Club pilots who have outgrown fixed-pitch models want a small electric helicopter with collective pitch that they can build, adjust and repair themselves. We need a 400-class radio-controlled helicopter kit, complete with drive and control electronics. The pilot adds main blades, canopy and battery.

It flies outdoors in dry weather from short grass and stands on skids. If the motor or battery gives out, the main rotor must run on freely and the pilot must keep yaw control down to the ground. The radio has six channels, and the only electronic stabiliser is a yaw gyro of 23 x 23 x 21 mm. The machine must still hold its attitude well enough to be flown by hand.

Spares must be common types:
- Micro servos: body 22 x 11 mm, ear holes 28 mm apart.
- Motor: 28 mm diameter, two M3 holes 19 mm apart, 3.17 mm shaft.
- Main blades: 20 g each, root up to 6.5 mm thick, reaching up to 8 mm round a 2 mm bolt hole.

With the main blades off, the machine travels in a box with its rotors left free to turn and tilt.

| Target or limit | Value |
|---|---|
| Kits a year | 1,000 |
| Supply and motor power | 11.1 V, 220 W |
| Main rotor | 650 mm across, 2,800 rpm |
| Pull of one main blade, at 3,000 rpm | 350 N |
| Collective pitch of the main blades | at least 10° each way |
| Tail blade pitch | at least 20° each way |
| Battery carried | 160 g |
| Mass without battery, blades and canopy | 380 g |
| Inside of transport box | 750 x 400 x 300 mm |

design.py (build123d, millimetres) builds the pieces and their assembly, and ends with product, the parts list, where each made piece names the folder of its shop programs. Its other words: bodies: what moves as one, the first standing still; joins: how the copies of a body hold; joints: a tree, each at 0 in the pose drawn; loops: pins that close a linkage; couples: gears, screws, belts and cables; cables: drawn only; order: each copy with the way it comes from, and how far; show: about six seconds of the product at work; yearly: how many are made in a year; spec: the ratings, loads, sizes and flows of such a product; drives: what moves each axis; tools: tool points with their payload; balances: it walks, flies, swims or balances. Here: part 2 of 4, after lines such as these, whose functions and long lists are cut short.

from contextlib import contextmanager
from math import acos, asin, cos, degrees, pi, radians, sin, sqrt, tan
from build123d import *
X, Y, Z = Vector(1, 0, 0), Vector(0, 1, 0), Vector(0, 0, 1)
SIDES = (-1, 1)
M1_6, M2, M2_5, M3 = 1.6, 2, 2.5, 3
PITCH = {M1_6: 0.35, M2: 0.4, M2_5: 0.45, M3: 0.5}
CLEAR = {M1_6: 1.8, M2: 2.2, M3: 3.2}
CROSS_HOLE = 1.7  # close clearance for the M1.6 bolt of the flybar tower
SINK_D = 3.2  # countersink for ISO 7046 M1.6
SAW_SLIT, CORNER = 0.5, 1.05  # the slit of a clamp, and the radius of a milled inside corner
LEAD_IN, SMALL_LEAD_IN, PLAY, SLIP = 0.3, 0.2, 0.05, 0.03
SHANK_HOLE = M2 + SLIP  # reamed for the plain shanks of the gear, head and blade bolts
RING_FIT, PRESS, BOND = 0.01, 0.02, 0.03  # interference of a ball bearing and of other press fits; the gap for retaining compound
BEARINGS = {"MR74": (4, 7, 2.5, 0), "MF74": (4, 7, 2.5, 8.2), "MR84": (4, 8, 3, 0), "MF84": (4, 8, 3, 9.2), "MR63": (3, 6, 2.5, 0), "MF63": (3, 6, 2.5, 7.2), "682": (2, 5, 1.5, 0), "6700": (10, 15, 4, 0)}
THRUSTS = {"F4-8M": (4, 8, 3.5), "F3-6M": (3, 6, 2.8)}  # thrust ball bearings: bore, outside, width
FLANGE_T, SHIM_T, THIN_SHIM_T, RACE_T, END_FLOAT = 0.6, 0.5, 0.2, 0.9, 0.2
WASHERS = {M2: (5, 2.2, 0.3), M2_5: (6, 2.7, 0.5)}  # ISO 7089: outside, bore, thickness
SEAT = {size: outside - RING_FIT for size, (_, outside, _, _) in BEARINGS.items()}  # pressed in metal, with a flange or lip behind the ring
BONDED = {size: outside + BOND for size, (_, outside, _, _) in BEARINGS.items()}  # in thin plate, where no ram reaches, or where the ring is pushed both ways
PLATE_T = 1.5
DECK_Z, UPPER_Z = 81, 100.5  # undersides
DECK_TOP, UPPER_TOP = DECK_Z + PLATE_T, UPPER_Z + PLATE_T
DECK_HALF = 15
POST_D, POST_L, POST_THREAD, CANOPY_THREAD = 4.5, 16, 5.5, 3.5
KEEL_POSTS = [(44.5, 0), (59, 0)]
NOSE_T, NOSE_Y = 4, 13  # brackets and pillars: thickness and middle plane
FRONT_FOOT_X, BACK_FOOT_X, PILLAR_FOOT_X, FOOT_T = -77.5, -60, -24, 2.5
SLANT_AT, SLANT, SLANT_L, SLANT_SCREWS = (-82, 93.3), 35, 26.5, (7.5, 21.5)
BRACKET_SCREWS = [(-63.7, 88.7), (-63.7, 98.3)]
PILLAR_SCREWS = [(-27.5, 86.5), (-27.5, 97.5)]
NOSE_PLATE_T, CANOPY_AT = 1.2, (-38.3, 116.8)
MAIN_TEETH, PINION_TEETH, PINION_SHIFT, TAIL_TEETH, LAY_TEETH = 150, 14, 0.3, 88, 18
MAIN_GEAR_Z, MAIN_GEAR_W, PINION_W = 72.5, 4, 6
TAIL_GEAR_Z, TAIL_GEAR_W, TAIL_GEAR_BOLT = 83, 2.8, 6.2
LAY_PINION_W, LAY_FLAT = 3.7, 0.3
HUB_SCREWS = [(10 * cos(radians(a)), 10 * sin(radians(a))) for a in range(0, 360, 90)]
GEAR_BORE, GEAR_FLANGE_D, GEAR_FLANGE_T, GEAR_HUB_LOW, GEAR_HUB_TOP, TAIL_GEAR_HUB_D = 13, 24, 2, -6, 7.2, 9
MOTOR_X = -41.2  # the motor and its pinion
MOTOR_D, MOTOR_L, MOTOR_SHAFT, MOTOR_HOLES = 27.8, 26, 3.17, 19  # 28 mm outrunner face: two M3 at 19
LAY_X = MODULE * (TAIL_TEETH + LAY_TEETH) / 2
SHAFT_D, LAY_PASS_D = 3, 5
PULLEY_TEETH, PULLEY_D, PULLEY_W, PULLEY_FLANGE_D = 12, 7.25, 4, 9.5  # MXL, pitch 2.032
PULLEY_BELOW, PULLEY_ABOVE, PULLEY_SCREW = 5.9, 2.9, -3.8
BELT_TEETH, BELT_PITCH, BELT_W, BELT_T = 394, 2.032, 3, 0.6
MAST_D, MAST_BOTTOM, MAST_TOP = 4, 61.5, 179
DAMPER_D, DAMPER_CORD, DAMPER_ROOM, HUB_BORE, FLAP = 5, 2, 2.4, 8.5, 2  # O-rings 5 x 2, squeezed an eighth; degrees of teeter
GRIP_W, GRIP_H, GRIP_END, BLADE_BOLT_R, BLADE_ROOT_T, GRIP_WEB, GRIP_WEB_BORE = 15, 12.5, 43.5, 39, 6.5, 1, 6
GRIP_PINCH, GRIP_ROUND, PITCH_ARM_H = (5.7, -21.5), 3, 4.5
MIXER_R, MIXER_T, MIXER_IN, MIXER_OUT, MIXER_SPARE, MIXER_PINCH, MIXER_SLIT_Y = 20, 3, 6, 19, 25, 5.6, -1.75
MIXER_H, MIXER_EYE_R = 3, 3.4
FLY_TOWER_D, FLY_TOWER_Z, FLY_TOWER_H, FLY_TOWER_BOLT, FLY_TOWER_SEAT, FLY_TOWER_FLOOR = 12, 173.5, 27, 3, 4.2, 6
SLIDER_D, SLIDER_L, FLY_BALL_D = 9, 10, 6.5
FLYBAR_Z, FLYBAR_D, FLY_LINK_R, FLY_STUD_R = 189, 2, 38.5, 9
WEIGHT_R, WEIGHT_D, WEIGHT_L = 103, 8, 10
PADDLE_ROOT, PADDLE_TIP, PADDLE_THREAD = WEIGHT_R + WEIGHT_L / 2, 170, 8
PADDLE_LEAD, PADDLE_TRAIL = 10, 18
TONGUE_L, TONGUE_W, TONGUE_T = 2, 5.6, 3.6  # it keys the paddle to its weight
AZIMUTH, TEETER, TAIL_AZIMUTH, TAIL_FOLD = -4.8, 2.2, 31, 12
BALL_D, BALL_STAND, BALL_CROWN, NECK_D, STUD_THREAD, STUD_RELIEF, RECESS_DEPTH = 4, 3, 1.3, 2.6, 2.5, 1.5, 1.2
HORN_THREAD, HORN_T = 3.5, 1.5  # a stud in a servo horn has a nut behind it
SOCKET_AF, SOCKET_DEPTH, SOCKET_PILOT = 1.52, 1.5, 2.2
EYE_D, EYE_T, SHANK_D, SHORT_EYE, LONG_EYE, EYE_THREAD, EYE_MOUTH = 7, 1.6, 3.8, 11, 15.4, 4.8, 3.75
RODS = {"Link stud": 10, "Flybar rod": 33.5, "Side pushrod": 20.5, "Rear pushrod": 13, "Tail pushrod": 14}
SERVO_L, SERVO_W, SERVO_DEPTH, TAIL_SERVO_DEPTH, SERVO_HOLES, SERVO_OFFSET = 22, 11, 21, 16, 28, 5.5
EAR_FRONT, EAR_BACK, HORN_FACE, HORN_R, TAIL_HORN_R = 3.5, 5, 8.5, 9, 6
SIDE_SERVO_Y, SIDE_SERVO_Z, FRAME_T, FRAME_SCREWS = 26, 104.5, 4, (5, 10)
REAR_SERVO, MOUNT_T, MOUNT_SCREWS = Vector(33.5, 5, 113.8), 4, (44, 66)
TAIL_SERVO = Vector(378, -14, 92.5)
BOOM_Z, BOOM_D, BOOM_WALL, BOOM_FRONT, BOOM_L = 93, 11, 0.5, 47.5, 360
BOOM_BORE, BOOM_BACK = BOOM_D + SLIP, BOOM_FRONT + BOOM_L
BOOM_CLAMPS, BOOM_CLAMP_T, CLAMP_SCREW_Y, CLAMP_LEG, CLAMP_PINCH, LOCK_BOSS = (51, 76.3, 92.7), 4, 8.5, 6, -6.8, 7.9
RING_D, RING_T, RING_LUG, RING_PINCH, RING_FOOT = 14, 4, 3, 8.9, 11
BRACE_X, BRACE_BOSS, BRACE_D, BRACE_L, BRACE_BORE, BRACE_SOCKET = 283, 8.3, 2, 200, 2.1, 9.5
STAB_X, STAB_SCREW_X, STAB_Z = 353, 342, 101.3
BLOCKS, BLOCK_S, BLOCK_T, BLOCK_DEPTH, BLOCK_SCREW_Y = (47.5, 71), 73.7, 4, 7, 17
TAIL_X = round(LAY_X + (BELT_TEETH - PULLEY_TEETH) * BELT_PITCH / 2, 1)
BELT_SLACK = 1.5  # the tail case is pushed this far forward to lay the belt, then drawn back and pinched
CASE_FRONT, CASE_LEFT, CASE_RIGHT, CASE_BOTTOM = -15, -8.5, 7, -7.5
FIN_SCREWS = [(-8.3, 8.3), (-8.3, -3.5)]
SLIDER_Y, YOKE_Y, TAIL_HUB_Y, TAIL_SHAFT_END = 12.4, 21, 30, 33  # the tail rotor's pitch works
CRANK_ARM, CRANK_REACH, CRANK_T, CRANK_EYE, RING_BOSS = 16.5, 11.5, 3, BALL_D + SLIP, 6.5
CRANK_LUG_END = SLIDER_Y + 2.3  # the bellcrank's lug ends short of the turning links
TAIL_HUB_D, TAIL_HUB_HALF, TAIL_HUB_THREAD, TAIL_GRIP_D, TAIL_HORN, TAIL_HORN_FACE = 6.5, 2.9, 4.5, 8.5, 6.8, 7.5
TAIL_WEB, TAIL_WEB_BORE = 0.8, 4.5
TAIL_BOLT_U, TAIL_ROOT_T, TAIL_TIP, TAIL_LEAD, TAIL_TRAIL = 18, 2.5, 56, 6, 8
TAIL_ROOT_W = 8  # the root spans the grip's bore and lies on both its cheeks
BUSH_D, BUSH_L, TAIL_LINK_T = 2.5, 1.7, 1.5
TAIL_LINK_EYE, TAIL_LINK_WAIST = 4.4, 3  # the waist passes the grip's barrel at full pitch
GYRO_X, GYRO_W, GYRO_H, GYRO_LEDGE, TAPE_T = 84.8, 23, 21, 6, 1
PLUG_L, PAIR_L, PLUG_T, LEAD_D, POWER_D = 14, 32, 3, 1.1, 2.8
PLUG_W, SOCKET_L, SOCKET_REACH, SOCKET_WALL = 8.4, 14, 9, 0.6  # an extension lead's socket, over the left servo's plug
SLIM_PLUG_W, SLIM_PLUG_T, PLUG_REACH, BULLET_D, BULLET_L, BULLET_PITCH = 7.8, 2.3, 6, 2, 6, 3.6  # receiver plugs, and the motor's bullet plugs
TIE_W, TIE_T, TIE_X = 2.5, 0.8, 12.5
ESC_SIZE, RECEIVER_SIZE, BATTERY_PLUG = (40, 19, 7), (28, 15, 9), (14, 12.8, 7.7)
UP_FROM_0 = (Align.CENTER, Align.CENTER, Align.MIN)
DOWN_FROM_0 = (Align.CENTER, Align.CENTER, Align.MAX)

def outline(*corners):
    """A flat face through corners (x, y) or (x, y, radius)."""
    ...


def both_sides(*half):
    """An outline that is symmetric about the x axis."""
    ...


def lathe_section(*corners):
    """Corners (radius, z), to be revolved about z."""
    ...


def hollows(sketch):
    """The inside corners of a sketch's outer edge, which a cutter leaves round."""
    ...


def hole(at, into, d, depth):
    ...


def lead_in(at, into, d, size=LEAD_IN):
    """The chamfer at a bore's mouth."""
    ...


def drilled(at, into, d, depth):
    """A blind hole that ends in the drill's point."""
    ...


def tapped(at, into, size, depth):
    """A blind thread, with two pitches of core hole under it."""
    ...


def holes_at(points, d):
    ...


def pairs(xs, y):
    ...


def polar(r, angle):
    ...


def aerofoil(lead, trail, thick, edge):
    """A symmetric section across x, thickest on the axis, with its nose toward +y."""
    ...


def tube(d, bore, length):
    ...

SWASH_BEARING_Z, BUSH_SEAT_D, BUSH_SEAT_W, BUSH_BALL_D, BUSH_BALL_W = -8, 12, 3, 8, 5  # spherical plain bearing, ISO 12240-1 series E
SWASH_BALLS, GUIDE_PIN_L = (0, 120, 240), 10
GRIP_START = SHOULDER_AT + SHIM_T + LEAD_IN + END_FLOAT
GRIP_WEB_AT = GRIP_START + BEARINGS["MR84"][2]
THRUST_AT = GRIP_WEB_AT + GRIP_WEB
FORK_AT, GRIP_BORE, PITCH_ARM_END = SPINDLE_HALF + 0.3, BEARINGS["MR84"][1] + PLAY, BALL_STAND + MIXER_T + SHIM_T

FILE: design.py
def make_blade_grip():
    """About the hub's centre, pointing to -y, with its pitch arm toward -x. It takes a blade root of 6.5 mm, or a thinner one
    between its washers, that reaches 8 round its M2 bolt."""
    half, seat = GRIP_W / 2, BEARINGS["MR84"][1]
    with BuildPart() as grip:
        with BuildSketch(Plane.XZ.offset(GRIP_START)):
            RectangleRounded(GRIP_W, GRIP_H, GRIP_ROUND)
        extrude(amount=GRIP_END - GRIP_START)
        plan = [(half, 0), (half, -26), (5.5, -FORK_AT - 2, 6), (4.8, -GRIP_END, 4.2)]
        extrude(outline(*plan, *[(-c[0], *c[1:]) for c in reversed(plan)]), GRIP_H, both=True, mode=Mode.INTERSECT)
        extrude(outline((-5, -GRIP_START), (-5, -25.5), (-half, -25.5), (-half, -23.5, 2.6), (-MIXER_R - 2.3, -12.5, 3), (-MIXER_R - 2.3, -PITCH_ARM_END), (-MIXER_R + 2.3, -PITCH_ARM_END),
                        (-MIXER_R + 2.3, -11.5, 2.6), (-9, -GRIP_START, 2.6)), PITCH_ARM_H / 2, both=True)
        with Locations((0, -FORK_AT, 0)):
            Box(GRIP_W, 20, BLADE_ROOT_T, align=(Align.CENTER, Align.MAX, Align.CENTER), mode=Mode.SUBTRACT)
        Box(half, FORK_AT, SAW_SLIT, align=(Align.MIN, Align.MAX, Align.CENTER), mode=Mode.SUBTRACT)
        hole((0, -GRIP_START, 0), -Y, GRIP_WEB_BORE, 10)
        hole((0, -GRIP_WEB_AT, 0), Y, seat, 4)
        lead_in((0, -GRIP_START, 0), -Y, seat)
        hole((0, -THRUST_AT, 0), -Y, GRIP_BORE, GRIP_END)
        hole((0, -BLADE_BOLT_R, GRIP_H / 2), -Z, SHANK_HOLE, GRIP_H)
        hole((*GRIP_PINCH, 0), Z, CLEAR[M2], GRIP_H)
        hole((*GRIP_PINCH, GRIP_H / 2 - 1.5), Z, 4.2, 2)
        hole((*GRIP_PINCH, 0), -Z, M2, GRIP_H)
        hole((-MIXER_R, -PITCH_ARM_END, 0), -Y, M2, 9)
    return grip.part


def make_mixing_arm():
    """About its pivot, with the long end toward +x. A slit eye holds the two bearings; its screw goes in from above, clear of the swash guide."""
    with BuildPart() as arm:
        with BuildSketch() as side:
            add(both_sides((-MIXER_IN, MIXER_H / 2), (MIXER_SPARE, MIXER_H / 2)))
            Circle(MIXER_EYE_R)
            add(outline((0, 0), (0, -MIXER_EYE_R), (MIXER_PINCH + 1.7, -MIXER_EYE_R), (MIXER_PINCH + 1.7, 0)))
            with Locations((-MIXER_IN, 0), (MIXER_OUT, 0), (MIXER_SPARE, 0)):
                Circle(2.1)
            fillet(hollows(side.sketch_local), CORNER)
            Circle(BEARINGS["682"][1] / 2, mode=Mode.SUBTRACT)
            with Locations((5, MIXER_SLIT_Y)):
                Rectangle(10, SAW_SLIT, mode=Mode.SUBTRACT)
            holes_at([(-MIXER_IN, 0), (MIXER_OUT, 0), (MIXER_SPARE, 0)], M2)
        extrude(amount=MIXER_T / 2, both=True)
        hole((MIXER_PINCH, MIXER_SLIT_Y, 0), Y, CLEAR[M1_6], 5)
        hole((MIXER_PINCH, MIXER_SLIT_Y, 0), -Y, M1_6, 3)
    return arm.part


def make_flybar_tower():
    """The flybar runs in the narrow slots along x; its studs pass the wide ones."""
    with BuildPart() as tower:
        Cylinder(FLY_TOWER_D / 2, FLY_TOWER_H, align=UP_FROM_0)
        chamfer(tower.edges().filter_by(GeomType.CIRCLE), LEAD_IN)
        hole((0, 0, 0), Z, MAST_D, FLY_TOWER_FLOOR)
        hole((0, 0, FLY_TOWER_FLOOR), Z, SLIDER_D, FLY_TOWER_H)
        for plane, width, length in ((Plane.YZ, FLYBAR_D + 0.1, 17), (Plane.XZ, 5.5, 19)):
            with BuildSketch(plane):
                with Locations((0, FLYBAR_Z - FLY_TOWER_Z + 0.5)):
                    SlotOverall(length, width, rotation=90)
            extrude(amount=FLY_TOWER_D, both=True, mode=Mode.SUBTRACT)
        hole((0, -FLY_TOWER_SEAT, FLY_TOWER_BOLT), -Y, 3.5, 3)
        hole((0, 0, FLY_TOWER_BOLT), -Y, CROSS_HOLE, FLY_TOWER_D)
        hole((0, 0, FLY_TOWER_BOLT), Y, M1_6, FLY_TOWER_D)
    return tower.part


def make_flybar_slider():
    """A cup for the flybar's ball, whose centre is the origin."""
    with BuildPart() as slider:
        Cylinder((SLIDER_D - PLAY) / 2, SLIDER_L)
        chamfer(slider.edges().filter_by(GeomType.CIRCLE), LEAD_IN)
        drilled((0, 0, SLIDER_L / 2), -Z, FLY_BALL_D, SLIDER_L / 2 + FLY_BALL_D / 2 * tan(radians(29.5)))
        for plane, width, length in ((Plane.YZ, 2.6, 5.4), (Plane.XZ, 3.2, 6.2)):
            with BuildSketch(plane):
                SlotOverall(length, width, rotation=90)
            extrude(amount=SLIDER_D, both=True, mode=Mode.SUBTRACT)
    return slider.part


def make_slider_plug():
    with BuildPart() as plug:
        Cylinder((FLY_BALL_D - BOND) / 2, (SLIDER_L - FLY_BALL_D) / 2, align=UP_FROM_0)
        chamfer(plug.edges().sort_by(Axis.Z)[0], 0.2)
    return plug.part


def make_flybar_ball():
    """The flybar passes along z; the two studs clamp it."""
    with BuildPart() as ball:
        Sphere((FLY_BALL_D - PLAY) / 2)
        Box(FLY_BALL_D, FLY_BALL_D, 5.6, mode=Mode.INTERSECT)
        hole((0, 0, -FLY_BALL_D), Z, FLYBAR_D + PLAY, 2 * FLY_BALL_D)
        hole((0, -FLY_BALL_D, 0), Y, M2, 2 * FLY_BALL_D)
    return ball.part


def ball_on_neck(stand):
    """The shoulder is at z = 0."""
    with BuildPart() as ball:
        with Locations((0, 0, stand)):
            Sphere(BALL_D / 2)
        split(bisect_by=Plane.XY.offset(stand + BALL_CROWN), keep=Keep.BOTTOM)
        Cylinder(NECK_D / 2, stand, align=UP_FROM_0)
    return ball.part


STUD_BLANK = M2 - 0.65 * PITCH[M2]
RECESS = [(p.X, p.Y) for k in range(4) for p in (Vector(x, y).rotate(Axis.Z, 90 * k) for x, y in ((1.2, -0.3), (1.2, 0.3), (0.3, 0.3)))]


def ball_stud(length):
    """Headed with a cross recess; the thread is rolled up to a relief groove under the shoulder."""
    with BuildPart() as stud:
        add(ball_on_neck(BALL_STAND))
        revolve(lathe_section((0, -length), (M2 / 2, -length), (M2 / 2, -PITCH[M2]), (STUD_RELIEF / 2, -PITCH[M2]), (STUD_RELIEF / 2, 0), (0, 0)), Axis.Z)
        with BuildSketch(Plane.XY.offset(BALL_STAND + BALL_CROWN)):
            Polygon(*RECESS, align=None)
        extrude(amount=-RECESS_DEPTH, mode=Mode.SUBTRACT)
    return stud.part


def make_ball_stud():
    return ball_stud(STUD_THREAD)


def make_horn_stud():
    return ball_stud(HORN_THREAD)


FLY_STUD_SHANK = 3.4
FLY_STUD_STAND = FLY_STUD_R - FLYBAR_D / 2 - FLY_STUD_SHANK


def make_flybar_stud():
    """Its tip clamps the flybar."""
    top = FLY_STUD_STAND + BALL_CROWN
    with BuildPart() as stud:
        add(ball_on_neck(FLY_STUD_STAND))
        Cylinder(M2 / 2, FLY_STUD_SHANK, align=DOWN_FROM_0)
        chamfer(stud.edges().sort_by(Axis.Z)[0], 0.25)
        drilled((0, 0, top), -Z, 1.5, SOCKET_PILOT)
        with BuildSketch(Plane.XY.offset(top)):
            RegularPolygon(SOCKET_AF / 2, 6, major_radius=False)
        extrude(amount=-SOCKET_DEPTH, mode=Mode.SUBTRACT)
    return stud.part


FLY_COLLAR_D, FLY_COLLAR_NECK, FLY_COLLAR_SCREW = 5.5, 3.6, 5.8


def make_flybar_collar():
    """A link ball at the origin, on the neck of a collar."""
    with BuildPart() as collar:
        Sphere(BALL_D / 2)
        split(bisect_by=Plane.XY.offset(-1.5), keep=Keep.TOP)
        revolve(lathe_section((0, 0), (1.45, 0), (1.45, FLY_COLLAR_NECK), (FLY_COLLAR_D / 2, FLY_COLLAR_NECK), (FLY_COLLAR_D / 2, 8), (0, 8)), Axis.Z)
        hole((0, 0, -2), Z, FLYBAR_D + PLAY, 10)
        hole((0, 0, FLY_COLLAR_SCREW), X, M1_6, FLY_COLLAR_D)
    return collar.part


def make_flybar_weight():
    """The pocket in its outer end takes the paddle's tongue, so its set screw also locks the paddle's pitch."""
    with BuildPart() as weight:
        Cylinder(WEIGHT_D / 2, WEIGHT_L)
        chamfer(weight.edges().filter_by(GeomType.CIRCLE), 0.5)
        hole((0, 0, -WEIGHT_L / 2), Z, FLYBAR_D + PLAY, WEIGHT_L)
        hole((0, 0, 0), X, M2, WEIGHT_D)
        with BuildSketch(Plane.XY.offset(WEIGHT_L / 2)):
            SlotOverall(TONGUE_W + PLAY, TONGUE_T + PLAY, rotation=90)
        extrude(amount=-TONGUE_L - LEAD_IN, mode=Mode.SUBTRACT)
    return weight.part


FLYBAR_L = 2 * (PADDLE_ROOT - TONGUE_L + PADDLE_THREAD)


def make_flybar():
    return tube(FLYBAR_D, 0, FLYBAR_L)


def make_flybar_rod():
    return tube(M2, 0, RODS["Flybar rod"])


def make_side_pushrod():
    return tube(M2, 0, RODS["Side pushrod"])


def make_paddle():
    """The root is at the origin and the span along +x."""
    span = PADDLE_TIP - PADDLE_ROOT
    with BuildPart() as paddle:
        extrude(aerofoil(PADDLE_LEAD, PADDLE_TRAIL, 1.4, 0.7), span)
        extrude(outline((0, 2), (0, -2), (17, -PADDLE_TRAIL + 0.2, 8), (span, -PADDLE_TRAIL + 0.2, 12), (span, PADDLE_LEAD - 0.2, 6), (15, PADDLE_LEAD - 0.2, 8)), 2, both=True, mode=Mode.INTERSECT)
        revolve(outline((0, 0), (0, 1.9), (10, 1.8), (21, 0.4), (21, 0)), Axis.X)
        with BuildSketch(Plane.YZ):
            SlotOverall(TONGUE_W, TONGUE_T)
        extrude(amount=TONGUE_L, both=True)
        tapped((-TONGUE_L, 0, 0), X, M2, PADDLE_THREAD + 0.6)
    return paddle.part


def link_eye(length, threaded=True):
    """It snaps over a ball at the origin; the shank points to +x."""
    with BuildPart() as eye:
        with BuildSketch():
            Circle(EYE_D / 2)
            add(both_sides((0.9, 3.38), (7, 1.5)))
        extrude(amount=EYE_T / 2, both=True)
        revolve(outline((3.2, 0), (3.2, EYE_T / 2), (4.6, SHANK_D / 2), (length, SHANK_D / 2), (length, 0)), Axis.X)
        Sphere((BALL_D + PLAY) / 2, mode=Mode.SUBTRACT)
        Cylinder(EYE_MOUTH / 2, EYE_T, mode=Mode.SUBTRACT)
        if threaded:
            tapped((length, 0, 0), -X, M2, EYE_THREAD)
        else:
            drilled((length, 0, 0), -X, BRACE_BORE, BRACE_SOCKET)
    return eye.part


def make_short_eye():
    return link_eye(SHORT_EYE)


def make_long_eye():
    return link_eye(LONG_EYE)


def make_brace_eye():
    """The long eye's moulding, with a plain bore in which the brace is bonded."""
    return link_eye(LONG_EYE, threaded=False)


# ---------------------------------------------------------------- tail

CHEEK_LEFT, CHEEK_RIGHT = -PULLEY_BELOW - FLANGE_T, PULLEY_ABOVE + FLANGE_T + 0.1  # the pulley has end play
CASE_SLIT_Y, CASE_FLOOR = -2, BOOM_BACK + BELT_SLACK - TAIL_X


def make_tail_case():
    """About the tail shaft: a clamp for the boom, two cheeks for the bearings, and a lug for the bellcrank."""
    back, block, top = CASE_FLOOR, -11, 11
    with BuildPart() as case:
        with BuildSketch(Plane.YZ.offset(CASE_FRONT)) as nose:
            Circle(RING_D / 2)
            add(outline((0, CASE_BOTTOM), (CASE_RIGHT + 3, CASE_BOTTOM), (CASE_RIGHT + 3, CASE_BOTTOM + 3), (0, CASE_BOTTOM + 3)))
            fillet(max(hollows(nose.sketch_local), key=lambda corner: corner.X), 1.6)
        extrude(amount=block - CASE_FRONT)
        with BuildSketch(Plane.YZ.offset(block)):
            add(outline((CASE_LEFT, CASE_BOTTOM, 1), (CASE_RIGHT, CASE_BOTTOM), (CASE_RIGHT, 7, 1), (2.5, 7, 1.6), (2.5, top, 1), (CASE_LEFT, top, 1)))
        extrude(amount=back - block)
        for y, high in ((CASE_LEFT, top), (CHEEK_RIGHT, 7)):
            extrude(Plane.XZ.offset(-y) * outline((back, CASE_BOTTOM), (6.2, -5.2, 5.5), (6.2, 4.6, 5.5), (back, high)), CASE_LEFT - CHEEK_LEFT)
        with BuildSketch(Plane.XY.offset(CASE_BOTTOM)):
            add(outline((CASE_FRONT, 0), (-8, 0), (-8, CRANK_LUG_END, 2.5), (CASE_FRONT, CRANK_LUG_END, 2.5)))
            holes_at([(-CRANK_REACH, SLIDER_Y)], M2)
        extrude(amount=3)
        hole((CASE_FRONT, 0, 0), X, BOOM_BORE, back - CASE_FRONT)
        lead_in((CASE_FRONT, 0, 0), X, BOOM_BORE)
        hole((0, CASE_LEFT, 0), Y, BONDED["MF63"], CASE_RIGHT - CASE_LEFT)
        for y, into in ((CHEEK_LEFT, -Y), (CHEEK_RIGHT, Y)):
            lead_in((0, y, 0), into, BONDED["MF63"])
        with Locations((back, CASE_SLIT_Y, 0)):
            Box(12, SAW_SLIT, 12, align=(Align.MAX, Align.CENTER, Align.MIN), mode=Mode.SUBTRACT)
        (x, upper), (_, lower) = FIN_SCREWS
        hole((x, CASE_SLIT_Y, upper), -Y, CLEAR[M2], 8)
        hole((x, CASE_SLIT_Y, upper), Y, M2, 7)
        hole((x, CASE_LEFT, lower), Y, M2, 6)
    return case.part


TAIL_FLAT_W = 3


def make_tail_shaft():
    """z is the machine's y; the pulley's and the hub's set screws bear on flats."""
    with BuildPart() as shaft:
        with Locations((0, 0, CASE_LEFT + 0.2)):
            Cylinder(SHAFT_D / 2, TAIL_SHAFT_END - CASE_LEFT - 0.2, align=UP_FROM_0)
        chamfer(shaft.edges().filter_by(GeomType.CIRCLE), 0.2)
        with Locations(*[(SHAFT_D / 2 - LAY_FLAT, 0, z) for z in (PULLEY_SCREW, TAIL_HUB_Y)]):
            Box(1, SHAFT_D, TAIL_FLAT_W, align=(Align.MIN, Align.CENTER, Align.CENTER), mode=Mode.SUBTRACT)
    return shaft.part


# Outward along each journal of the tail hub, the same stack as in a main grip
TAIL_SHOULDER = TAIL_HUB_HALF + LEAD_IN
TAIL_GRIP_START = TAIL_SHOULDER + END_FLOAT
TAIL_WEB_AT = TAIL_GRIP_START + BEARINGS["MR63"][2]
TAIL_THRUST_AT = TAIL_WEB_AT + TAIL_WEB
TAIL_OUTBOARD_AT = TAIL_THRUST_AT + THRUSTS["F3-6M"][2] + THIN_SHIM_T
TAIL_HUB_END = TAIL_OUTBOARD_AT + BEARINGS["MR63"][2]
TAIL_GRIP_SLOT, TAIL_GRIP_END, TAIL_GRIP_FLAT, TAIL_GRIP_BORE = 14.5, 21, 3.9, BEARINGS["MR63"][1] + PLAY


def make_tail_hub():
    """The blades lie along z, on two journals; the shaft lies along y."""
    body, r = TAIL_HUB_D / 2, BEARINGS["MR63"][0] / 2
    half = [(body, TAIL_HUB_HALF - 0.5), (body - 0.5, TAIL_HUB_HALF), (2, TAIL_HUB_HALF), (2, TAIL_SHOULDER), (r, TAIL_SHOULDER, LEAD_IN),
            (r, TAIL_HUB_END - SMALL_LEAD_IN), (r - SMALL_LEAD_IN, TAIL_HUB_END), (0, TAIL_HUB_END)]
    with BuildPart() as hub:
        revolve(lathe_section(*half, *[(c[0], -c[1], *c[2:]) for c in reversed(half)]), Axis.Z)
        for side in SIDES:
            tapped((0, 0, side * TAIL_HUB_END), -side * Z, M2, TAIL_HUB_THREAD)
        hole((0, -TAIL_HUB_D, 0), Y, SHAFT_D, 2 * TAIL_HUB_D)
        hole((0, 0, 0), X, M2, TAIL_HUB_D)
    return hub.part


def make_tail_grip():
    """About the tail hub's centre: the blade points to +z, the horn to +x. Its web bears on the thrust bearing."""
    with BuildPart() as grip:
        with BuildSketch(Plane.XY.offset(TAIL_GRIP_START)) as barrel:
            Circle(TAIL_GRIP_D / 2)
            Rectangle(TAIL_GRIP_D, 2 * TAIL_GRIP_FLAT, mode=Mode.INTERSECT)
        extrude(amount=TAIL_GRIP_END - TAIL_GRIP_START)
        with BuildSketch(Plane.XY.offset(TAIL_GRIP_START)) as horn:
            add(barrel.sketch_local)
            add(both_sides((0, 1.9), (TAIL_HORN + 1.9, 1.9, 1.8)))
            fillet(hollows(horn.sketch_local), 1.6)
            holes_at([(TAIL_HORN, 0)], M1_6)
        extrude(amount=TAIL_HORN_FACE - TAIL_GRIP_START)
        hole((0, 0, 0), Z, TAIL_WEB_BORE, TAIL_GRIP_END)
        hole((0, 0, 0), Z, SEAT["MR63"], TAIL_WEB_AT)
        hole((0, 0, TAIL_THRUST_AT), Z, TAIL_GRIP_BORE, TAIL_GRIP_END)
        lead_in((0, 0, TAIL_GRIP_START), Z, SEAT["MR63"])
        lead_in((0, 0, TAIL_GRIP_END), -Z, TAIL_GRIP_BORE)
        with Locations((0, 0, TAIL_GRIP_SLOT)):
            Box(TAIL_GRIP_D, TAIL_ROOT_T, 10, align=UP_FROM_0, mode=Mode.SUBTRACT)
        hole((0, -TAIL_GRIP_D, TAIL_BOLT_U), Y, CLEAR[M2], 2 * TAIL_GRIP_D)
    return grip.part


def make_tail_blade():
    """About its bolt, with the span along +x."""
    span = TAIL_TIP - TAIL_BOLT_U
    with BuildPart() as blade:
        extrude(aerofoil(TAIL_LEAD, TAIL_TRAIL, 1.7, 0.7), span)
        extrude(outline((0, 2.8), (0, -2.8), (4, -2.8), (10, -TAIL_TRAIL + 0.1, 2), (span, -TAIL_TRAIL + 0.1, 0.8), (span, TAIL_LEAD - 0.1, 0.8), (9, TAIL_LEAD - 0.1, 2), (4, 2.8)), 2, both=True, mode=Mode.INTERSECT)
        extrude(both_sides((-3, 3, 2.9), (2.5, TAIL_ROOT_W / 2, 2), (4.5, 3, 1)), TAIL_ROOT_T / 2, both=True)
        hole((0, 0, -2), Z, CLEAR[M2], 4)
    return blade.part


SLEEVE_SEAT, YOKE_T, SLIDER_START, SLIDER_END = SLIDER_Y - BEARINGS["MR74"][2] / 2, 3.2, 8.9, 23.6


def make_pitch_sleeve():
    """z is the machine's y. It slides, oiled, on the tail shaft, and carries a bearing and the yoke.
    It is as long as hub and case allow, so that the bellcrank doesn't cock it."""
    end = SLIDER_END
    with BuildPart() as sleeve:
        revolve(lathe_section((0, SLIDER_START), (2.5, SLIDER_START), (2.5, SLEEVE_SEAT), (2, SLEEVE_SEAT), (2, end - 0.15), (1.85, end), (0, end)), Axis.Z)
        hole((0, 0, 0), Z, SHAFT_D + SLIP, end)
    return sleeve.part


def make_pitch_yoke():
    """The blades lie along x. Its nose holds the bearing on the sleeve."""
    u, v = TAIL_HORN_FACE, TAIL_HORN
    with BuildPart() as yoke:
        with BuildSketch() as plan:
            Circle(3.4)
            for turn in (0, 180):
                add(outline((1.3, -1.3), (u, v - 2.2), (u, v + 1.9, 0.5), (u - 3, v + 1.9, 0.5), (u - 3, v - 1.9), (-1.3, 1.3)), rotation=turn)
            fillet(hollows(plan.sketch_local), CORNER)
        extrude(amount=YOKE_T / 2, both=True)
        Cylinder(2.5, YOKE_Y - SLEEVE_SEAT - BEARINGS["MR74"][2], align=DOWN_FROM_0)
        hole((0, 0, YOKE_T), -Z, BEARINGS["MR74"][0] + BOND, 15)
        for side in SIDES:
            hole((side * u, side * v, 0), -side * X, M1_6, 3)
    return yoke.part


def make_pitch_ring():
    """It doesn't turn; a ball stud toward -y sits in the bellcrank."""
    _, outside, width, _ = BEARINGS["MR74"]
    with BuildPart() as ring:
        with BuildSketch() as plan:
            Circle(4.6)
            add(outline((-2, 0), (-2, -RING_BOSS), (2, -RING_BOSS), (2, 0)))
            fillet(hollows(plan.sketch_local), CORNER)
            Circle(outside / 2 - 0.5, mode=Mode.SUBTRACT)
        extrude(amount=width / 2 + 0.6, both=True)
        hole((0, 0, -width / 2), Z, BONDED["MR74"], 5)
        hole((0, -RING_BOSS, 0), Y, M2, 4)
    return ring.part


def make_bellcrank():
    with BuildPart() as crank:
        with BuildSketch() as plan:
            with Locations((0, 0), (CRANK_REACH, 0)):
                Circle(3.5)
            add(both_sides((0, 2), (CRANK_REACH, 2)))
            add(outline((-2.2, 0), (-2.2, -CRANK_ARM - 2.2, 2.1), (2.2, -CRANK_ARM - 2.2, 2.1), (2.2, 0)))
            fillet(hollows(plan.sketch_local), CORNER)
            holes_at([(0, 0)], BONDED["682"])
            holes_at([(CRANK_REACH, 0)], CRANK_EYE)
            holes_at([(0, -CRANK_ARM)], M2)
        extrude(amount=CRANK_T / 2, both=True)
    return crank.part


def make_tail_link():
    length = TAIL_HUB_Y - YOKE_Y
    with BuildPart() as link:
        with BuildSketch() as plan:
            with Locations((0, 0), (length, 0)):
                Circle(TAIL_LINK_EYE / 2)
            add(both_sides((0, TAIL_LINK_WAIST / 2), (length, TAIL_LINK_WAIST / 2)))
            fillet(hollows(plan.sketch_local), CORNER)
            holes_at([(0, 0), (length, 0)], BUSH_D)
        extrude(amount=TAIL_LINK_T / 2, both=True)
    return link.part


def make_link_bush():
    return tube(BUSH_D - PLAY, M1_6 + PLAY, BUSH_L)


# ---------------------------------------------------------------- bought parts

def screw(kind, d, length):
    """The head bears on z = 0; a countersunk head and a set screw end there."""
    head_d, head_h = {"Cap": {M1_6: (3, 1.6), M2: (3.8, 2), M3: (5.5, 3)}, "Pan": {M1_6: (3.2, 1.3), M2: (4, 1.6)}, "Button": {M2_5: (4.7, 1.4)}}.get(kind, {}).get(d, (d, 0))
    with BuildPart() as piece:
        Cylinder(d / 2, length, align=DOWN_FROM_0)
        chamfer(piece.edges().sort_by(Axis.Z)[0], 0.12 * d)
        if head_h:
            Cylinder(head_d / 2, head_h, align=UP_FROM_0)
            fillet(piece.edges().sort_by(Axis.Z)[-1], 0.1 * head_h if kind == "Cap" else 0.55 * head_h)
        if kind == "Flat":
            Cone(0, SINK_D / 2, SINK_D / 2, align=DOWN_FROM_0)
        with BuildSketch(Plane.XY.offset(head_h)):
            if kind in ("Cap", "Button", "Set"):
                RegularPolygon(({M1_6: 0.7, M2: 0.9} if kind == "Set" else {M1_6: 1.5, M2: 1.5, M2_5: 1.5, M3: 2.5})[d] / 2, 6, major_radius=False)
            else:
                Rectangle(d, 0.25 * d)
                Rectangle(0.25 * d, d)
        extrude(amount=-0.55 * head_h or -0.6, mode=Mode.SUBTRACT)
    return piece.part


def lock_nut():
    """M2, with a nylon insert"""
    with BuildPart() as piece:
        with BuildSketch():
            RegularPolygon(2, 6, major_radius=False)
        extrude(amount=1.6)
        Cylinder(1.9, 2.2, align=UP_FROM_0)
        hole((0, 0, 0), Z, M2, 2.2)
    return piece.part


def nut(size, height):
    """ISO 4032"""
    with BuildPart() as piece:
        with BuildSketch():
            RegularPolygon(size, 6, major_radius=False)
            Circle(size / 2, mode=Mode.SUBTRACT)
        extrude(amount=height)
    return piece.part


def threaded_rod(length):
    return tube(M2, 0, -length)


def guide_pin():
    """ISO 2342: the thread starts at z = 0, the slot is in the other end."""
    with BuildPart() as pin:
        Cylinder(M2 / 2, GUIDE_PIN_L, align=UP_FROM_0)
        chamfer(pin.edges().filter_by(GeomType.CIRCLE), SMALL_LEAD_IN)
        with Locations((0, 0, GUIDE_PIN_L)):
            Box(M2, 0.3, 0.8, align=DOWN_FROM_0, mode=Mode.SUBTRACT)
    return pin.part


def boom():
    """The lock screw's tip stands in a hole of the left wall, and doesn't press on it."""
    with BuildPart() as piece:
        add(tube(BOOM_D, BOOM_D - 2 * BOOM_WALL, BOOM_L))
        hole((0, 0, BOOM_CLAMPS[2] - BOOM_FRONT), -X, M2 + 2 * PLAY, BOOM_D)
    return piece.part


def damper():
    with BuildPart() as ring:
        Torus((DAMPER_D + DAMPER_CORD) / 2, DAMPER_CORD / 2)
    return ring.part


def thrust_race(size):
    """The race with the larger bore, which turns with the grip."""
    bore, outside, _ = THRUSTS[size]
    return tube(outside, bore + 0.2, RACE_T)


def thrust_cage(size):
    """The balls and the other race."""
    bore, outside, width = THRUSTS[size]
    return tube(outside - 0.2, bore, width - RACE_T - SLIP)


def inner_ring(size):
    """With the row of balls as a ridge."""
    bore, outside, width, _ = BEARINGS[size]
    land, balls = bore / 2 + (outside - bore) / 6, bore / 2 + (outside - bore) / 3
    with BuildPart() as ring:
        revolve(lathe_section((bore / 2, 0), (land, 0), (land, 0.3 * width), (balls, 0.3 * width), (balls, 0.7 * width), (land, 0.7 * width), (land, width), (bore / 2, width)), Axis.Z)
    return ring.part


def outer_ring(size):
    """With its shields, and the flange at z = 0."""
    bore, outside, width, flange = BEARINGS[size]
    r, lip, race, land = outside / 2, bore / 2 + (outside - bore) / 6 + PLAY, bore / 2 + (outside - bore) / 3 + SLIP, outside / 2 - (outside - bore) / 8
    low, high = 0.3 * width - SLIP, 0.7 * width + SLIP
    with BuildPart() as ring:
        revolve(lathe_section((lip, 0.15), (land, 0.15), (land, 0), (r, 0), (r, width), (land, width), (land, width - 0.15), (lip, width - 0.15),
                              (lip, high), (race, high), (race, low), (lip, low)), Axis.Z)
        if flange:
            add(tube(flange, outside - 0.2, FLANGE_T))
    return ring.part


def bush_ball():
    with BuildPart() as ball:
        Sphere(BUSH_BALL_D / 2)
        Box(BUSH_BALL_D, BUSH_BALL_D, BUSH_BALL_W, mode=Mode.INTERSECT)
        hole((0, 0, -3), Z, MAST_D + PLAY, 6)
    return ball.part


def bush_race():
    with BuildPart() as race:
        Cylinder(BUSH_SEAT_D / 2, BUSH_SEAT_W)
        Sphere((BUSH_BALL_D + PLAY) / 2, mode=Mode.SUBTRACT)
    return race.part


def belt():
    """From the layshaft along +x, with a quarter twist; it is drawn as its back on the pulleys' tips, without its teeth"""
    span, r, straight = TAIL_X - LAY_X, PULLEY_D / 2 + BELT_T / 2, 8
    with BuildPart() as band:
        for side in SIDES:
            with BuildSketch(Plane.YZ, mode=Mode.PRIVATE) as strand:
                with Locations((side * r, 0)):
                    Rectangle(BELT_T, BELT_W)
            face = Plane.YZ * strand.sketch_local.face()
            extrude(face, straight, dir=X)
            add(Solid.extrude_linear_with_rotation(Pos(straight, 0, 0) * face, (straight, 0, 0), X * (span - 2 * straight), 90))
            extrude(Pos(span, 0, 0) * Rot(90, 0, 0) * face, straight, dir=-X)
        revolve(face, Axis.Z, 180)
        revolve(Pos(span, 0, 0) * Rot(90, 0, 0) * face, Axis((span, 0, 0), Y), 180)
    return band.part

def motor_stator():
    """The mounting face is z = 0: base, bearing tube and nine wound poles."""
    with BuildPart() as stator:
        Cylinder(MOTOR_D / 2, 5, align=UP_FROM_0)
        Cylinder(4.5, MOTOR_L - 3, align=UP_FROM_0)
        with BuildSketch(Plane.XY.offset(7)):
            with PolarLocations(7.3, 9):
                Rectangle(6.6, 4)
        extrude(amount=MOTOR_L - 11)
        hole((0, 0, 0), Z, MOTOR_SHAFT + PLAY, MOTOR_L)
        for x, y in pairs([0], MOTOR_HOLES / 2):
            hole((x, y, 0), Z, M3, 4.5)
    return stator.part


def motor_bell():
    r, low = MOTOR_D / 2, MAIN_GEAR_Z - 1 - DECK_TOP
    with BuildPart() as bell:
        revolve(lathe_section((0, low), (MOTOR_SHAFT / 2, low), (MOTOR_SHAFT / 2, MOTOR_L - 2.9), (11.1, MOTOR_L - 2.9), (11.1, 5.5), (r, 5.5), (r, MOTOR_L - 2), (r - 3, MOTOR_L), (0, MOTOR_L)), Axis.Z)
        for k in range(5):
            hole(polar(7, 72 * k) + Z * MOTOR_L, -Z, 4.5, 3)
    return bell.part


def servo_case(depth):
    """The output is on +z at the origin; the case reaches toward +x."""
    low, high = SERVO_OFFSET - SERVO_L / 2, SERVO_OFFSET + SERVO_L / 2
    with BuildPart() as case:
        with BuildSketch():
            with Locations((SERVO_OFFSET, 0)):
                RectangleRounded(SERVO_L, SERVO_W, 1.2)
        extrude(amount=-depth)
        extrude(Plane.XZ * outline((low, 0), (low, 3 - depth), (low + 2, -depth), (high - 1, -depth), (high, 1 - depth), (high, -3), (high - 4.5, 0)), SERVO_W, both=True, mode=Mode.INTERSECT)
        with BuildSketch():
            Circle(5.2)
            with Locations((6.5, 0)):
                Circle(3.4)
        extrude(amount=4)
        with BuildSketch(Plane.XY.offset(-EAR_BACK)):
            with Locations((SERVO_OFFSET, 0)):
                SlotOverall(SERVO_HOLES + 4.4, 6)
            holes_at([(SERVO_OFFSET + side * SERVO_HOLES / 2, 0) for side in SIDES], CLEAR[M2])
        extrude(amount=EAR_BACK - EAR_FRONT)
        hole((0, 0, 4), -Z, 3.9, 6)
        with BuildSketch(Plane.XY.offset(-2.5), Plane.XY.offset(5.5 - depth)):  # the seams of its two covers
            with Locations((SERVO_OFFSET, 0)):
                Rectangle(SERVO_L + 1, SERVO_W + 1)
                RectangleRounded(SERVO_L - 0.4, SERVO_W - 0.4, 1, mode=Mode.SUBTRACT)
        extrude(amount=-0.3, mode=Mode.SUBTRACT)
    return case.part


def servo_horn(cross):
    """The output shaft with its horn and screw; the ball goes on +x."""
    reach = HORN_R if cross else TAIL_HORN_R
    with BuildPart() as horn:
        revolve(lathe_section((0, -1.9), (1.9, -1.9), (1.9, 4.1), (2.9, 4.1), (2.9, HORN_FACE), (1.6, HORN_FACE), (1.6, HORN_FACE + 0.6, 0.5), (0, HORN_FACE + 0.6)), Axis.Z)
        with BuildSketch(Plane.XY.offset(HORN_FACE)):
            if cross:
                add(both_sides((-12.5, 1.6, 1.5), (0, 2.6), (12.5, 1.6, 1.5)))
                add(both_sides((-8.5, 1.6, 1.5), (0, 2.4), (8.5, 1.6, 1.5)), rotation=90)
                holes_at([(-11, 0), (-8.5, 0), (-6, 0), (6, 0), *pairs([0], 4.5), *pairs([0], 7)], 0.9)
            else:
                add(both_sides((0, 2.6), (reach + 2.1, 2, 1.9)))
            holes_at([(reach, 0)], M2 + 0.1)
        extrude(amount=-HORN_T)
    return horn.part


def block(length, width, height, radius=0):
    with BuildPart() as piece:
        Box(length, width, height, align=UP_FROM_0)
        if radius:
            fillet(piece.edges().filter_by(Axis.Z), radius)
    return piece.part


GYRO_LEADS, GYRO_HEADER = Vector(-1, 0, 9.5), 8


def gyro_case():
    """Two shells that meet in a seam, with a ledge for the board."""
    with BuildPart() as case:
        add(block(GYRO_W, GYRO_W, GYRO_H, 1.2))
        fillet(case.edges().group_by(Axis.Z)[-1], 0.7)
        with Locations((0, 0, 1.2)):
            Box(GYRO_W - 5, GYRO_W - 5, 5, align=UP_FROM_0, mode=Mode.SUBTRACT)
        with Locations((0, 0, GYRO_LEDGE)):
            Box(GYRO_W - 2.4, GYRO_W - 2.4, GYRO_H - GYRO_LEDGE - 1.2, align=UP_FROM_0, mode=Mode.SUBTRACT)
        with BuildSketch(Plane.XY.offset(11)):
            Rectangle(GYRO_W + 1, GYRO_W + 1)
            RectangleRounded(GYRO_W - 0.6, GYRO_W - 0.6, 1, mode=Mode.SUBTRACT)
        extrude(amount=0.4, mode=Mode.SUBTRACT)
        hole(GYRO_LEADS - Y * GYRO_W / 2, Y, 5, GYRO_W)
        for x, y in pairs([-7], 3):  # for its two trimmers
            hole((x, y, GYRO_H), -Z, 2, 2)
    return case.part


def gyro_board():  # with its rate sensor, its processor and the header for its leads
    with BuildPart() as board:
        Box(GYRO_W - 2.6, GYRO_W - 2.6, 1, align=UP_FROM_0)
        with Locations((6, 0, 1)):
            Box(4, 14, 8, align=UP_FROM_0)
        with Locations((-6.5, 0, 1)):
            Box(5, 7, 1.2, align=UP_FROM_0)
        with Locations((GYRO_LEADS.X, 0, 1)):
            Box(4, GYRO_HEADER, 5, align=UP_FROM_0)
    return board.part


PHASE_SOCKETS = [Vector(ESC_SIZE[0] / 2, k * BULLET_PITCH - 3.9, 3) for k in (-1, 0, 1)]


def speed_controller():
    """Board and transistors in a shrink sleeve, with the capacitor across the battery end and three bullet sockets in the other."""
    length, width, height = ESC_SIZE
    with BuildPart() as unit:
        add(block(length, width, height - 1.5, 0.5))
        with Locations((3 - length / 2, 0, height / 2)):
            Cylinder(height / 2, width - 4, rotation=(90, 0, 0))
        for socket in PHASE_SOCKETS:
            hole(socket, -X, BULLET_D, BULLET_L + 0.5)
    return unit.part


def bullet_plug():
    """The pin points to -z; the joint to its wire is sleeved."""
    with BuildPart() as plug:
        Cylinder(BULLET_D / 2, BULLET_L, align=DOWN_FROM_0)
        chamfer(plug.edges().sort_by(Axis.Z)[0], 0.5)
        Cylinder(1.7, BULLET_L, align=UP_FROM_0)
    return plug.part


def keyed_plug(play=0):
    """A servo plug's section, with the two bevels that key it."""
    t, w = SLIM_PLUG_T / 2 + play, SLIM_PLUG_W / 2 + play
    return both_sides((-t, w), (t - 0.8, w), (t, w - 0.8))


def receiver_plug():
    """Three contacts at 2.54 mm; z = 0 is the receiver's face."""
    with BuildPart() as plug:
        extrude(Pos(0, 0, -PLUG_REACH) * keyed_plug(), PLUG_L, dir=Z)
    return plug.part


RECEIVER_BANK, RECEIVER_PINS = 4, [(k - 2.5) * 2.54 for k in range(6)]  # six servo sockets, 2.54 mm pitch


def receiver():
    length, width, height = RECEIVER_SIZE
    with BuildPart() as unit:
        add(block(length, width, height, 1.5))
        for x in RECEIVER_PINS:
            extrude(Pos(x + RECEIVER_BANK, 0, height) * keyed_plug(RING_FIT), PLUG_REACH, dir=-Z, mode=Mode.SUBTRACT)
    return unit.part


def battery_plug():
    """T plug: two flat blades, square to each other, that point to +x."""
    length, width, height = BATTERY_PLUG
    with BuildPart() as plug:
        Box(length, width, height)
        fillet(plug.edges().filter_by(Axis.X), 1.5)
        for y, size in ((-2.5, (4, 0.8)), (3.2, (0.8, 4))):
            with Locations((length / 2, y, 0)):
                Box(8, *size, align=(Align.MIN, Align.CENTER, Align.CENTER))
    return plug.part


def servo_plug(length):
    """Three contacts at 2.54 mm; the lead enters at x = 0."""
    with BuildPart() as plug:
        Box(length, PLUG_W, PLUG_T, align=(Align.MIN, Align.CENTER, Align.CENTER))
        chamfer(plug.edges().filter_by(Axis.X), 0.4)
        with Locations(*[(length - 5, k * 2.54, PLUG_T / 2) for k in (-1, 0, 1)]):
            Box(2.5, 1.3, 0.8, mode=Mode.SUBTRACT)
    return plug.part


def servo_socket():
    """Its mouth is at x = 0."""
    along = (Align.MIN, Align.CENTER, Align.CENTER)
    with BuildPart() as socket:
        Box(SOCKET_L, PLUG_W + 2 * SOCKET_WALL, PLUG_T + 2 * SOCKET_WALL, align=along)
        chamfer(socket.edges().filter_by(Axis.X), 0.4)
        Box(SOCKET_REACH, PLUG_W, PLUG_T, align=along, mode=Mode.SUBTRACT)
    return socket.part


def cable_tie():
    """Round a side servo's case, and a flat lead on its -x side."""
    wide = SERVO_W + LEAD_D + 2 * PLAY
    with BuildPart() as tie:
        with BuildSketch():
            with Locations(((SERVO_W - wide) / 2, 0)):
                RectangleRounded(wide + 2 * TIE_T, SERVO_L + 2 * TIE_T, TIE_T)
                Rectangle(wide, SERVO_L, mode=Mode.SUBTRACT)
        extrude(amount=TIE_W / 2, both=True)
        with Locations((SERVO_W / 2, 0, 0)):
            Box(3.2, 4, 4, align=(Align.MIN, Align.CENTER, Align.CENTER))
    return tie.part


# ---------------------------------------------------------------- where each copy goes, in the order of assembly

# Every screw that enters metal gets medium thread lock, and "glue" on a metal seat is retaining compound; neither is drawn
places, bodies, joins, joints, loops, order = {}, {"frame": []}, [], [], [], []
open_steps = [order]


def at(origin, z=Z, x=None):
    return Plane(origin, x_dir=x, z_dir=z).location


def point(place, x=0, y=0, z=0):
    return (place * Pos(x, y, z)).position


def way(place, direction=Z):
    return point(place, *direction) - place.position


def upright(y):
    """For pieces that are drawn in x and z."""
    return at((0, y, 0), -Y, X)


def across(x, turn=0):
    """For pieces that are drawn across the boom."""
    return at((x, 0, BOOM_Z), X, Y) * Rot(0, 0, turn)


def copy(piece, place, body):
    places.setdefault(piece, []).append(place)
    name = f"{piece}-{len(places[piece])}"
    bodies.setdefault(body, []).append(name)
    return name


def step(names, side, travel, **how):
    straight = open_steps[-1] and not {"path", "in_place"} & set(how)
    open_steps[-1].append({"put": names, **({"from": side, "travel": travel} if straight else {}), **how})


def put(piece, place, side=None, travel=20, body="frame", **how):
    """Fits one copy; it comes from its own +z unless a side is given."""
    name = copy(piece, place, body)
    step([name], way(place) if side is None else side, travel, **how)
    return name


def fasten(kind, size, length, seat, out, body="frame"):
    return put(f"{kind} screw M{size}x{length}", at(seat, out), travel=length + 1, body=body)


def bearing(size, place, outer, inner, side=None, travel=6, **how):
    rings = [copy(f"Bearing {size} outer", place, outer), copy(f"Bearing {size} inner", place, inner)]
    step(rings, way(place) if side is None else side, travel, **how)
    return rings


@contextmanager
def group(name, side, travel, **how):
    open_steps.append([])
    yield
    steps = open_steps.pop()
    open_steps[-1].append({"group": name, "steps": steps})
    step(["@" + name], side, travel, **how)


def join(a, b, how):
    joins.append([a, b, how])


def joint(name, kind, on, moves, centre, axis, span=None, **more):
    joints.append({"name": name, "type": kind, "on": on, "moves": moves, "at": Vector(centre), "axis": axis, **({"range": span} if span else {}), **more})


def ball_loop(a, b, centre):
    loops.append({"between": [a, b], "type": "ball", "at": centre, "axis": Z})


def ball_at(seat):
    """The centre of a ball stud that is screwed to that seat."""
    return point(seat, z=BALL_STAND)


def eye_place(ball, toward, seat):
    along = (toward - ball).normalized()
    return at(ball, way(seat) - along * along.dot(way(seat)), along)


def rod_place(rod, a, b, first_eye, last_eye):
    """Midway between the ends of the two eyes."""
    along, length = (b - a).normalized(), RODS[rod]
    middle = (a + along * first_eye + b - along * last_eye) / 2
    return at(middle - along * length / 2, along) if rod in MADE_RODS else at(middle + along * length / 2, along)


MADE_RODS = ("Flybar rod", "Side pushrod")
EYES = {SHORT_EYE: "Short eye", LONG_EYE: "Long eye"}
SERVO_SWING = [-45, 45]
LINK_SWING = [-60, 60]  # an eye turns freely round its stud but leans only some 20 degrees, and the linkage sets both


def others_still(name=None):
    return {other: 0 for other in ("main rotor", "left servo", "right servo", "rear servo") if other != name}


def link(body, on, carrier, rod, first, last, first_eye=SHORT_EYE, end=None, swung=False):
    """Two eyes on a rod. It snaps onto the stud on the first seat; a swung link is then turned onto the other."""
    a, b = ball_at(first), end or ball_at(last)
    foot, top, along = eye_place(a, b, first), eye_place(b, a, last), (b - a).normalized()
    swing = {"turn": {"at": a, "axis": along.cross(way(top)), "angle": 10}} if swung else {}
    with group(body, way(foot), 4, **swing):
        put(EYES[first_eye], foot, body=body)
        put(rod, rod_place(rod, a, b, first_eye, SHORT_EYE), body=body)
        put("Short eye", top, along, 8, body)
    joint(body, "ball", on, body, a, along, LINK_SWING)
    ball_loop(body, carrier, b)


def horn_stud(seat, body):
    put("Nut M2", seat * at((0, 0, -HORN_T), -Z, Y), way(seat, X), 6, body)
    put("Horn stud", seat, travel=4, body=body)


def link_rod(body, rod, first, b, first_eye=SHORT_EYE, travel=6):
    put(rod, rod_place(rod, ball_at(first), b, first_eye, SHORT_EYE), travel=travel, body=body)


def link_foot(body, on, first, b, first_eye=SHORT_EYE):
    """The lower eye of a link that gets its rod and its upper eye later."""
    a = ball_at(first)
    put(EYES[first_eye], eye_place(a, b, first), travel=4, body=body)
    joint(body, "ball", on, body, a, (b - a).normalized(), LINK_SWING)


def link_head(body, first, b, last, carrier):
    a = ball_at(first)
    put("Short eye", eye_place(b, a, last), (b - a).normalized(), 6, body)
    ball_loop(body, carrier, b)


def thrust_stack(size, radial, shim, on_axis, start, grip_body, shaft_body):
    """What goes into a grip from its blade end: the thrust bearing, a shim, and a radial bearing whose outer ring floats."""
    shim_at = start + THRUSTS[size][2]
    step([copy(f"Thrust race {size}", on_axis(start), grip_body), copy(f"Thrust cage {size}", on_axis(start + RACE_T + SLIP), shaft_body)], way(on_axis(0)), 24)
    put(shim, on_axis(shim_at), body=shaft_body)
    bearing(radial, on_axis(shim_at + THIN_SHIM_T), grip_body, shaft_body, travel=20)


def end_screw(kind, size, length, seat, body):
    """It draws its washer onto a journal's end, not onto the bearings."""
    put(f"Washer M{size}", seat, body=body)
    fasten(kind, size, length, point(seat, z=WASHERS[size][2]), way(seat), body)


# Lower deck and what stands on it
put("Lower deck", Pos(0, 0, DECK_Z))
outer, _ = bearing("MF63", at((LAY_X, 0, DECK_TOP + FLANGE_T), -Z), "frame", "layshaft", Z)
join(outer, "Lower deck-1", "glue")
for x, y in KEEL_POSTS:
    put("Post", Pos(x, y, DECK_Z - POST_L), -Z)
    fasten("Pan", M2, 5, (x, y, DECK_TOP), Z)
for side in SIDES:
    put("Deck pillar", upright(side * NOSE_Y), Z)
    fasten("Pan", M1_6, 4, (PILLAR_FOOT_X, side * NOSE_Y, DECK_Z), -Z)
    for x in BLOCKS:
        put("Strut block", at((x, 0, 0), side * X, side * Y), -Z)
        fasten("Cap", M2, 5, (x, side * BLOCK_SCREW_Y, DECK_TOP), Z)

# Nose and motor
put("Nose tray", Pos(0, 0, DECK_Z - PLATE_T), -Z)
for side in SIDES:
    put("Slant bracket", upright(side * NOSE_Y), Z)
    fasten("Pan", M1_6, 4, (FRONT_FOOT_X, side * NOSE_Y, DECK_Z - PLATE_T), -Z)
    fasten("Pan", M1_6, 5, (BACK_FOOT_X, side * NOSE_Y, DECK_Z - PLATE_T), -Z)
slant = Pos(SLANT_AT[0], 0, SLANT_AT[1]) * Rot(0, -SLANT, 0)
put("Slant plate", slant)
for along, y in pairs(SLANT_SCREWS, NOSE_Y):
    fasten("Pan", M1_6, 4, point(slant, along, y, PLATE_T), way(slant))
motor = Pos(MOTOR_X, 0, DECK_TOP)
step([copy("Motor stator", motor, "frame"), copy("Motor bell", motor, "motor")], Z, 40)
for x, y in pairs([MOTOR_X], MOTOR_HOLES / 2):
    fasten("Cap", M3, 5, (x, y, DECK_Z), -Z)
join(put("Motor pinion", Pos(MOTOR_X, 0, MAIN_GEAR_Z - 1) * Rot(0, 0, 180 / PINION_TEETH), -Z, body="motor"), "Motor bell-1", "press")
for side, piece in zip(SIDES, ("Nose plate", "Right nose plate")):
    x, z = CANOPY_AT
    with group(piece, side * Y, 20):
        put(piece, upright(side * DECK_HALF))
        put("Canopy post", at((x, side * (DECK_HALF + NOSE_PLATE_T), z), side * Y))
        fasten("Flat", M1_6, 4, (x, side * DECK_HALF, z), -side * Y)
    for x, z in BRACKET_SCREWS + PILLAR_SCREWS:
        fasten("Flat", M1_6, 5, (x, side * (DECK_HALF + NOSE_PLATE_T), z), side * Y)

# Main shaft. The mast comes up through the deck with its gear, and pilots all that follows. The clutch lets the rotor
# overrun the gear; here the two turn as one, as they do under power
rotor, main_gear = Rot(0, 0, AZIMUTH), Pos(0, 0, MAIN_GEAR_Z)
with group("main shaft", -Z, 125):
    put("Mast", Pos(0, 0, MAST_BOTTOM) * rotor, body="rotor")
    with group("main gear", -Z, 40):
        put("Gear hub", main_gear, body="rotor")
        join(put("Roller clutch", main_gear * Pos(0, 0, GEAR_HUB_LOW), -Z, body="rotor"), "Gear hub-1", "press")
        put("Main gear", main_gear, body="rotor")
        for x, y in HUB_SCREWS:
            fasten("Cap", M1_6, 4, point(main_gear, x, y, 2), Z, "rotor")
        put("Clutch sleeve", main_gear * rotor * Pos(0, 0, GEAR_HUB_LOW), -Z, 34, "rotor")
put("Tail drive gear", Pos(0, 0, TAIL_GEAR_Z) * rotor, travel=102, body="rotor")
bolt = Pos(0, 0, TAIL_GEAR_Z + TAIL_GEAR_BOLT) * rotor
put("Gear bolt", bolt * at((0, -TAIL_GEAR_HUB_D / 2, 0), -Y), travel=13, body="rotor")
put("Lock nut M2", bolt * at((0, TAIL_GEAR_HUB_D / 2, 0), Y, X), travel=6, body="rotor")

# Boom. Its clamps slide on from the front, and are pinched before they are screwed to the deck.
servo_clamps = [TAIL_SERVO.X - SERVO_OFFSET + end * SERVO_HOLES / 2 for end in SIDES]
with group("boom", Z, 30):
    put("Boom", across(BOOM_FRONT))
    for piece, x, turn in (*(("Servo clamp", x, 90) for x in reversed(servo_clamps)), ("Stabiliser clamp", STAB_X, 0), ("Brace clamp", BRACE_X, 0)):
        clamp = across(x, turn)
        join(put(piece, clamp, -X, x - BOOM_FRONT + 5), "Boom-1", "clamp")
        fasten("Cap", M2, 6, point(clamp, -RING_LUG, -RING_PINCH), way(clamp, -X))
    for x, piece in zip(reversed(BOOM_CLAMPS), ("Rear boom clamp", "Boom clamp", "Boom clamp")):
        join(put(piece, across(x), -X, x - BOOM_FRONT + 5), "Boom-1", "clamp")
        if x == BOOM_CLAMPS[2]:
            fasten("Cap", M2, 3, (x, -LOCK_BOSS, BOOM_Z), -Y)
        fasten("Cap", M1_6, 10, (x, -CLAMP_LEG, BOOM_Z + CLAMP_PINCH), -Y)
for x, y in pairs(BOOM_CLAMPS, CLAMP_SCREW_Y):
    fasten("Pan", M1_6, 3, (x, y, DECK_Z), -Z)

# Tail drive. The layshaft is built up aside and stood in its bearing; the belt is laid slack, with the tail case pushed forward.
layshaft = Pos(LAY_X, 0, BOOM_Z) * Rot(0, 0, 180 / LAY_TEETH - AZIMUTH * TAIL_TEETH / LAY_TEETH)
tail = Pos(TAIL_X, 0, BOOM_Z)
tail_rotor = tail * Rot(0, -TAIL_AZIMUTH, 0)  # x along a blade
tail_shaft = tail_rotor * at((0, 0, 0), Y, Z)
pulley_screw = lambda shaft, body: fasten("Set", M2, 3, point(shaft, SHAFT_D / 2 - LAY_FLAT + 3, 0, PULLEY_SCREW), way(shaft, X), body)
with group("layshaft", Z, 25):
    put("Layshaft", layshaft, body="layshaft")
    for piece, z in (("Layshaft pinion", -PULLEY_BELOW - LAY_PINION_W), ("Pulley", 0), ("Spacer sleeve", PULLEY_ABOVE)):
        put(piece, layshaft * Pos(0, 0, z), body="layshaft")
    pulley_screw(layshaft, "layshaft")
with group("tail case", X, 15):
    put("Tail case", tail)
    for y, side in ((CHEEK_LEFT + FLANGE_T, -Y), (CHEEK_RIGHT - FLANGE_T, Y)):
        outer, _ = bearing("MF63", tail * at((0, y, 0), side), "frame", "tail rotor", path=[-side * 3, X * 12])
        join(outer, "Tail case-1", "glue")
join("Tail case-1", "Boom-1", "clamp")
put("Pulley", tail_shaft, X, 15, "tail rotor")
put("Belt", Pos(LAY_X, 0, BOOM_Z), in_place="threaded")
put("Tail shaft", tail_shaft, Y, 42, "tail rotor")
pulley_screw(tail_shaft, "tail rotor")

# Upper deck, with the swashplate's servos. It comes down over the mast, the layshaft and the belt.
horn_seats = {}
servos = {"left": at((0, -SIDE_SERVO_Y, SIDE_SERVO_Z), -X, -Z), "right": at((0, SIDE_SERVO_Y, SIDE_SERVO_Z), -X, -Z), "rear": at(REAR_SERVO, -Y, X)}
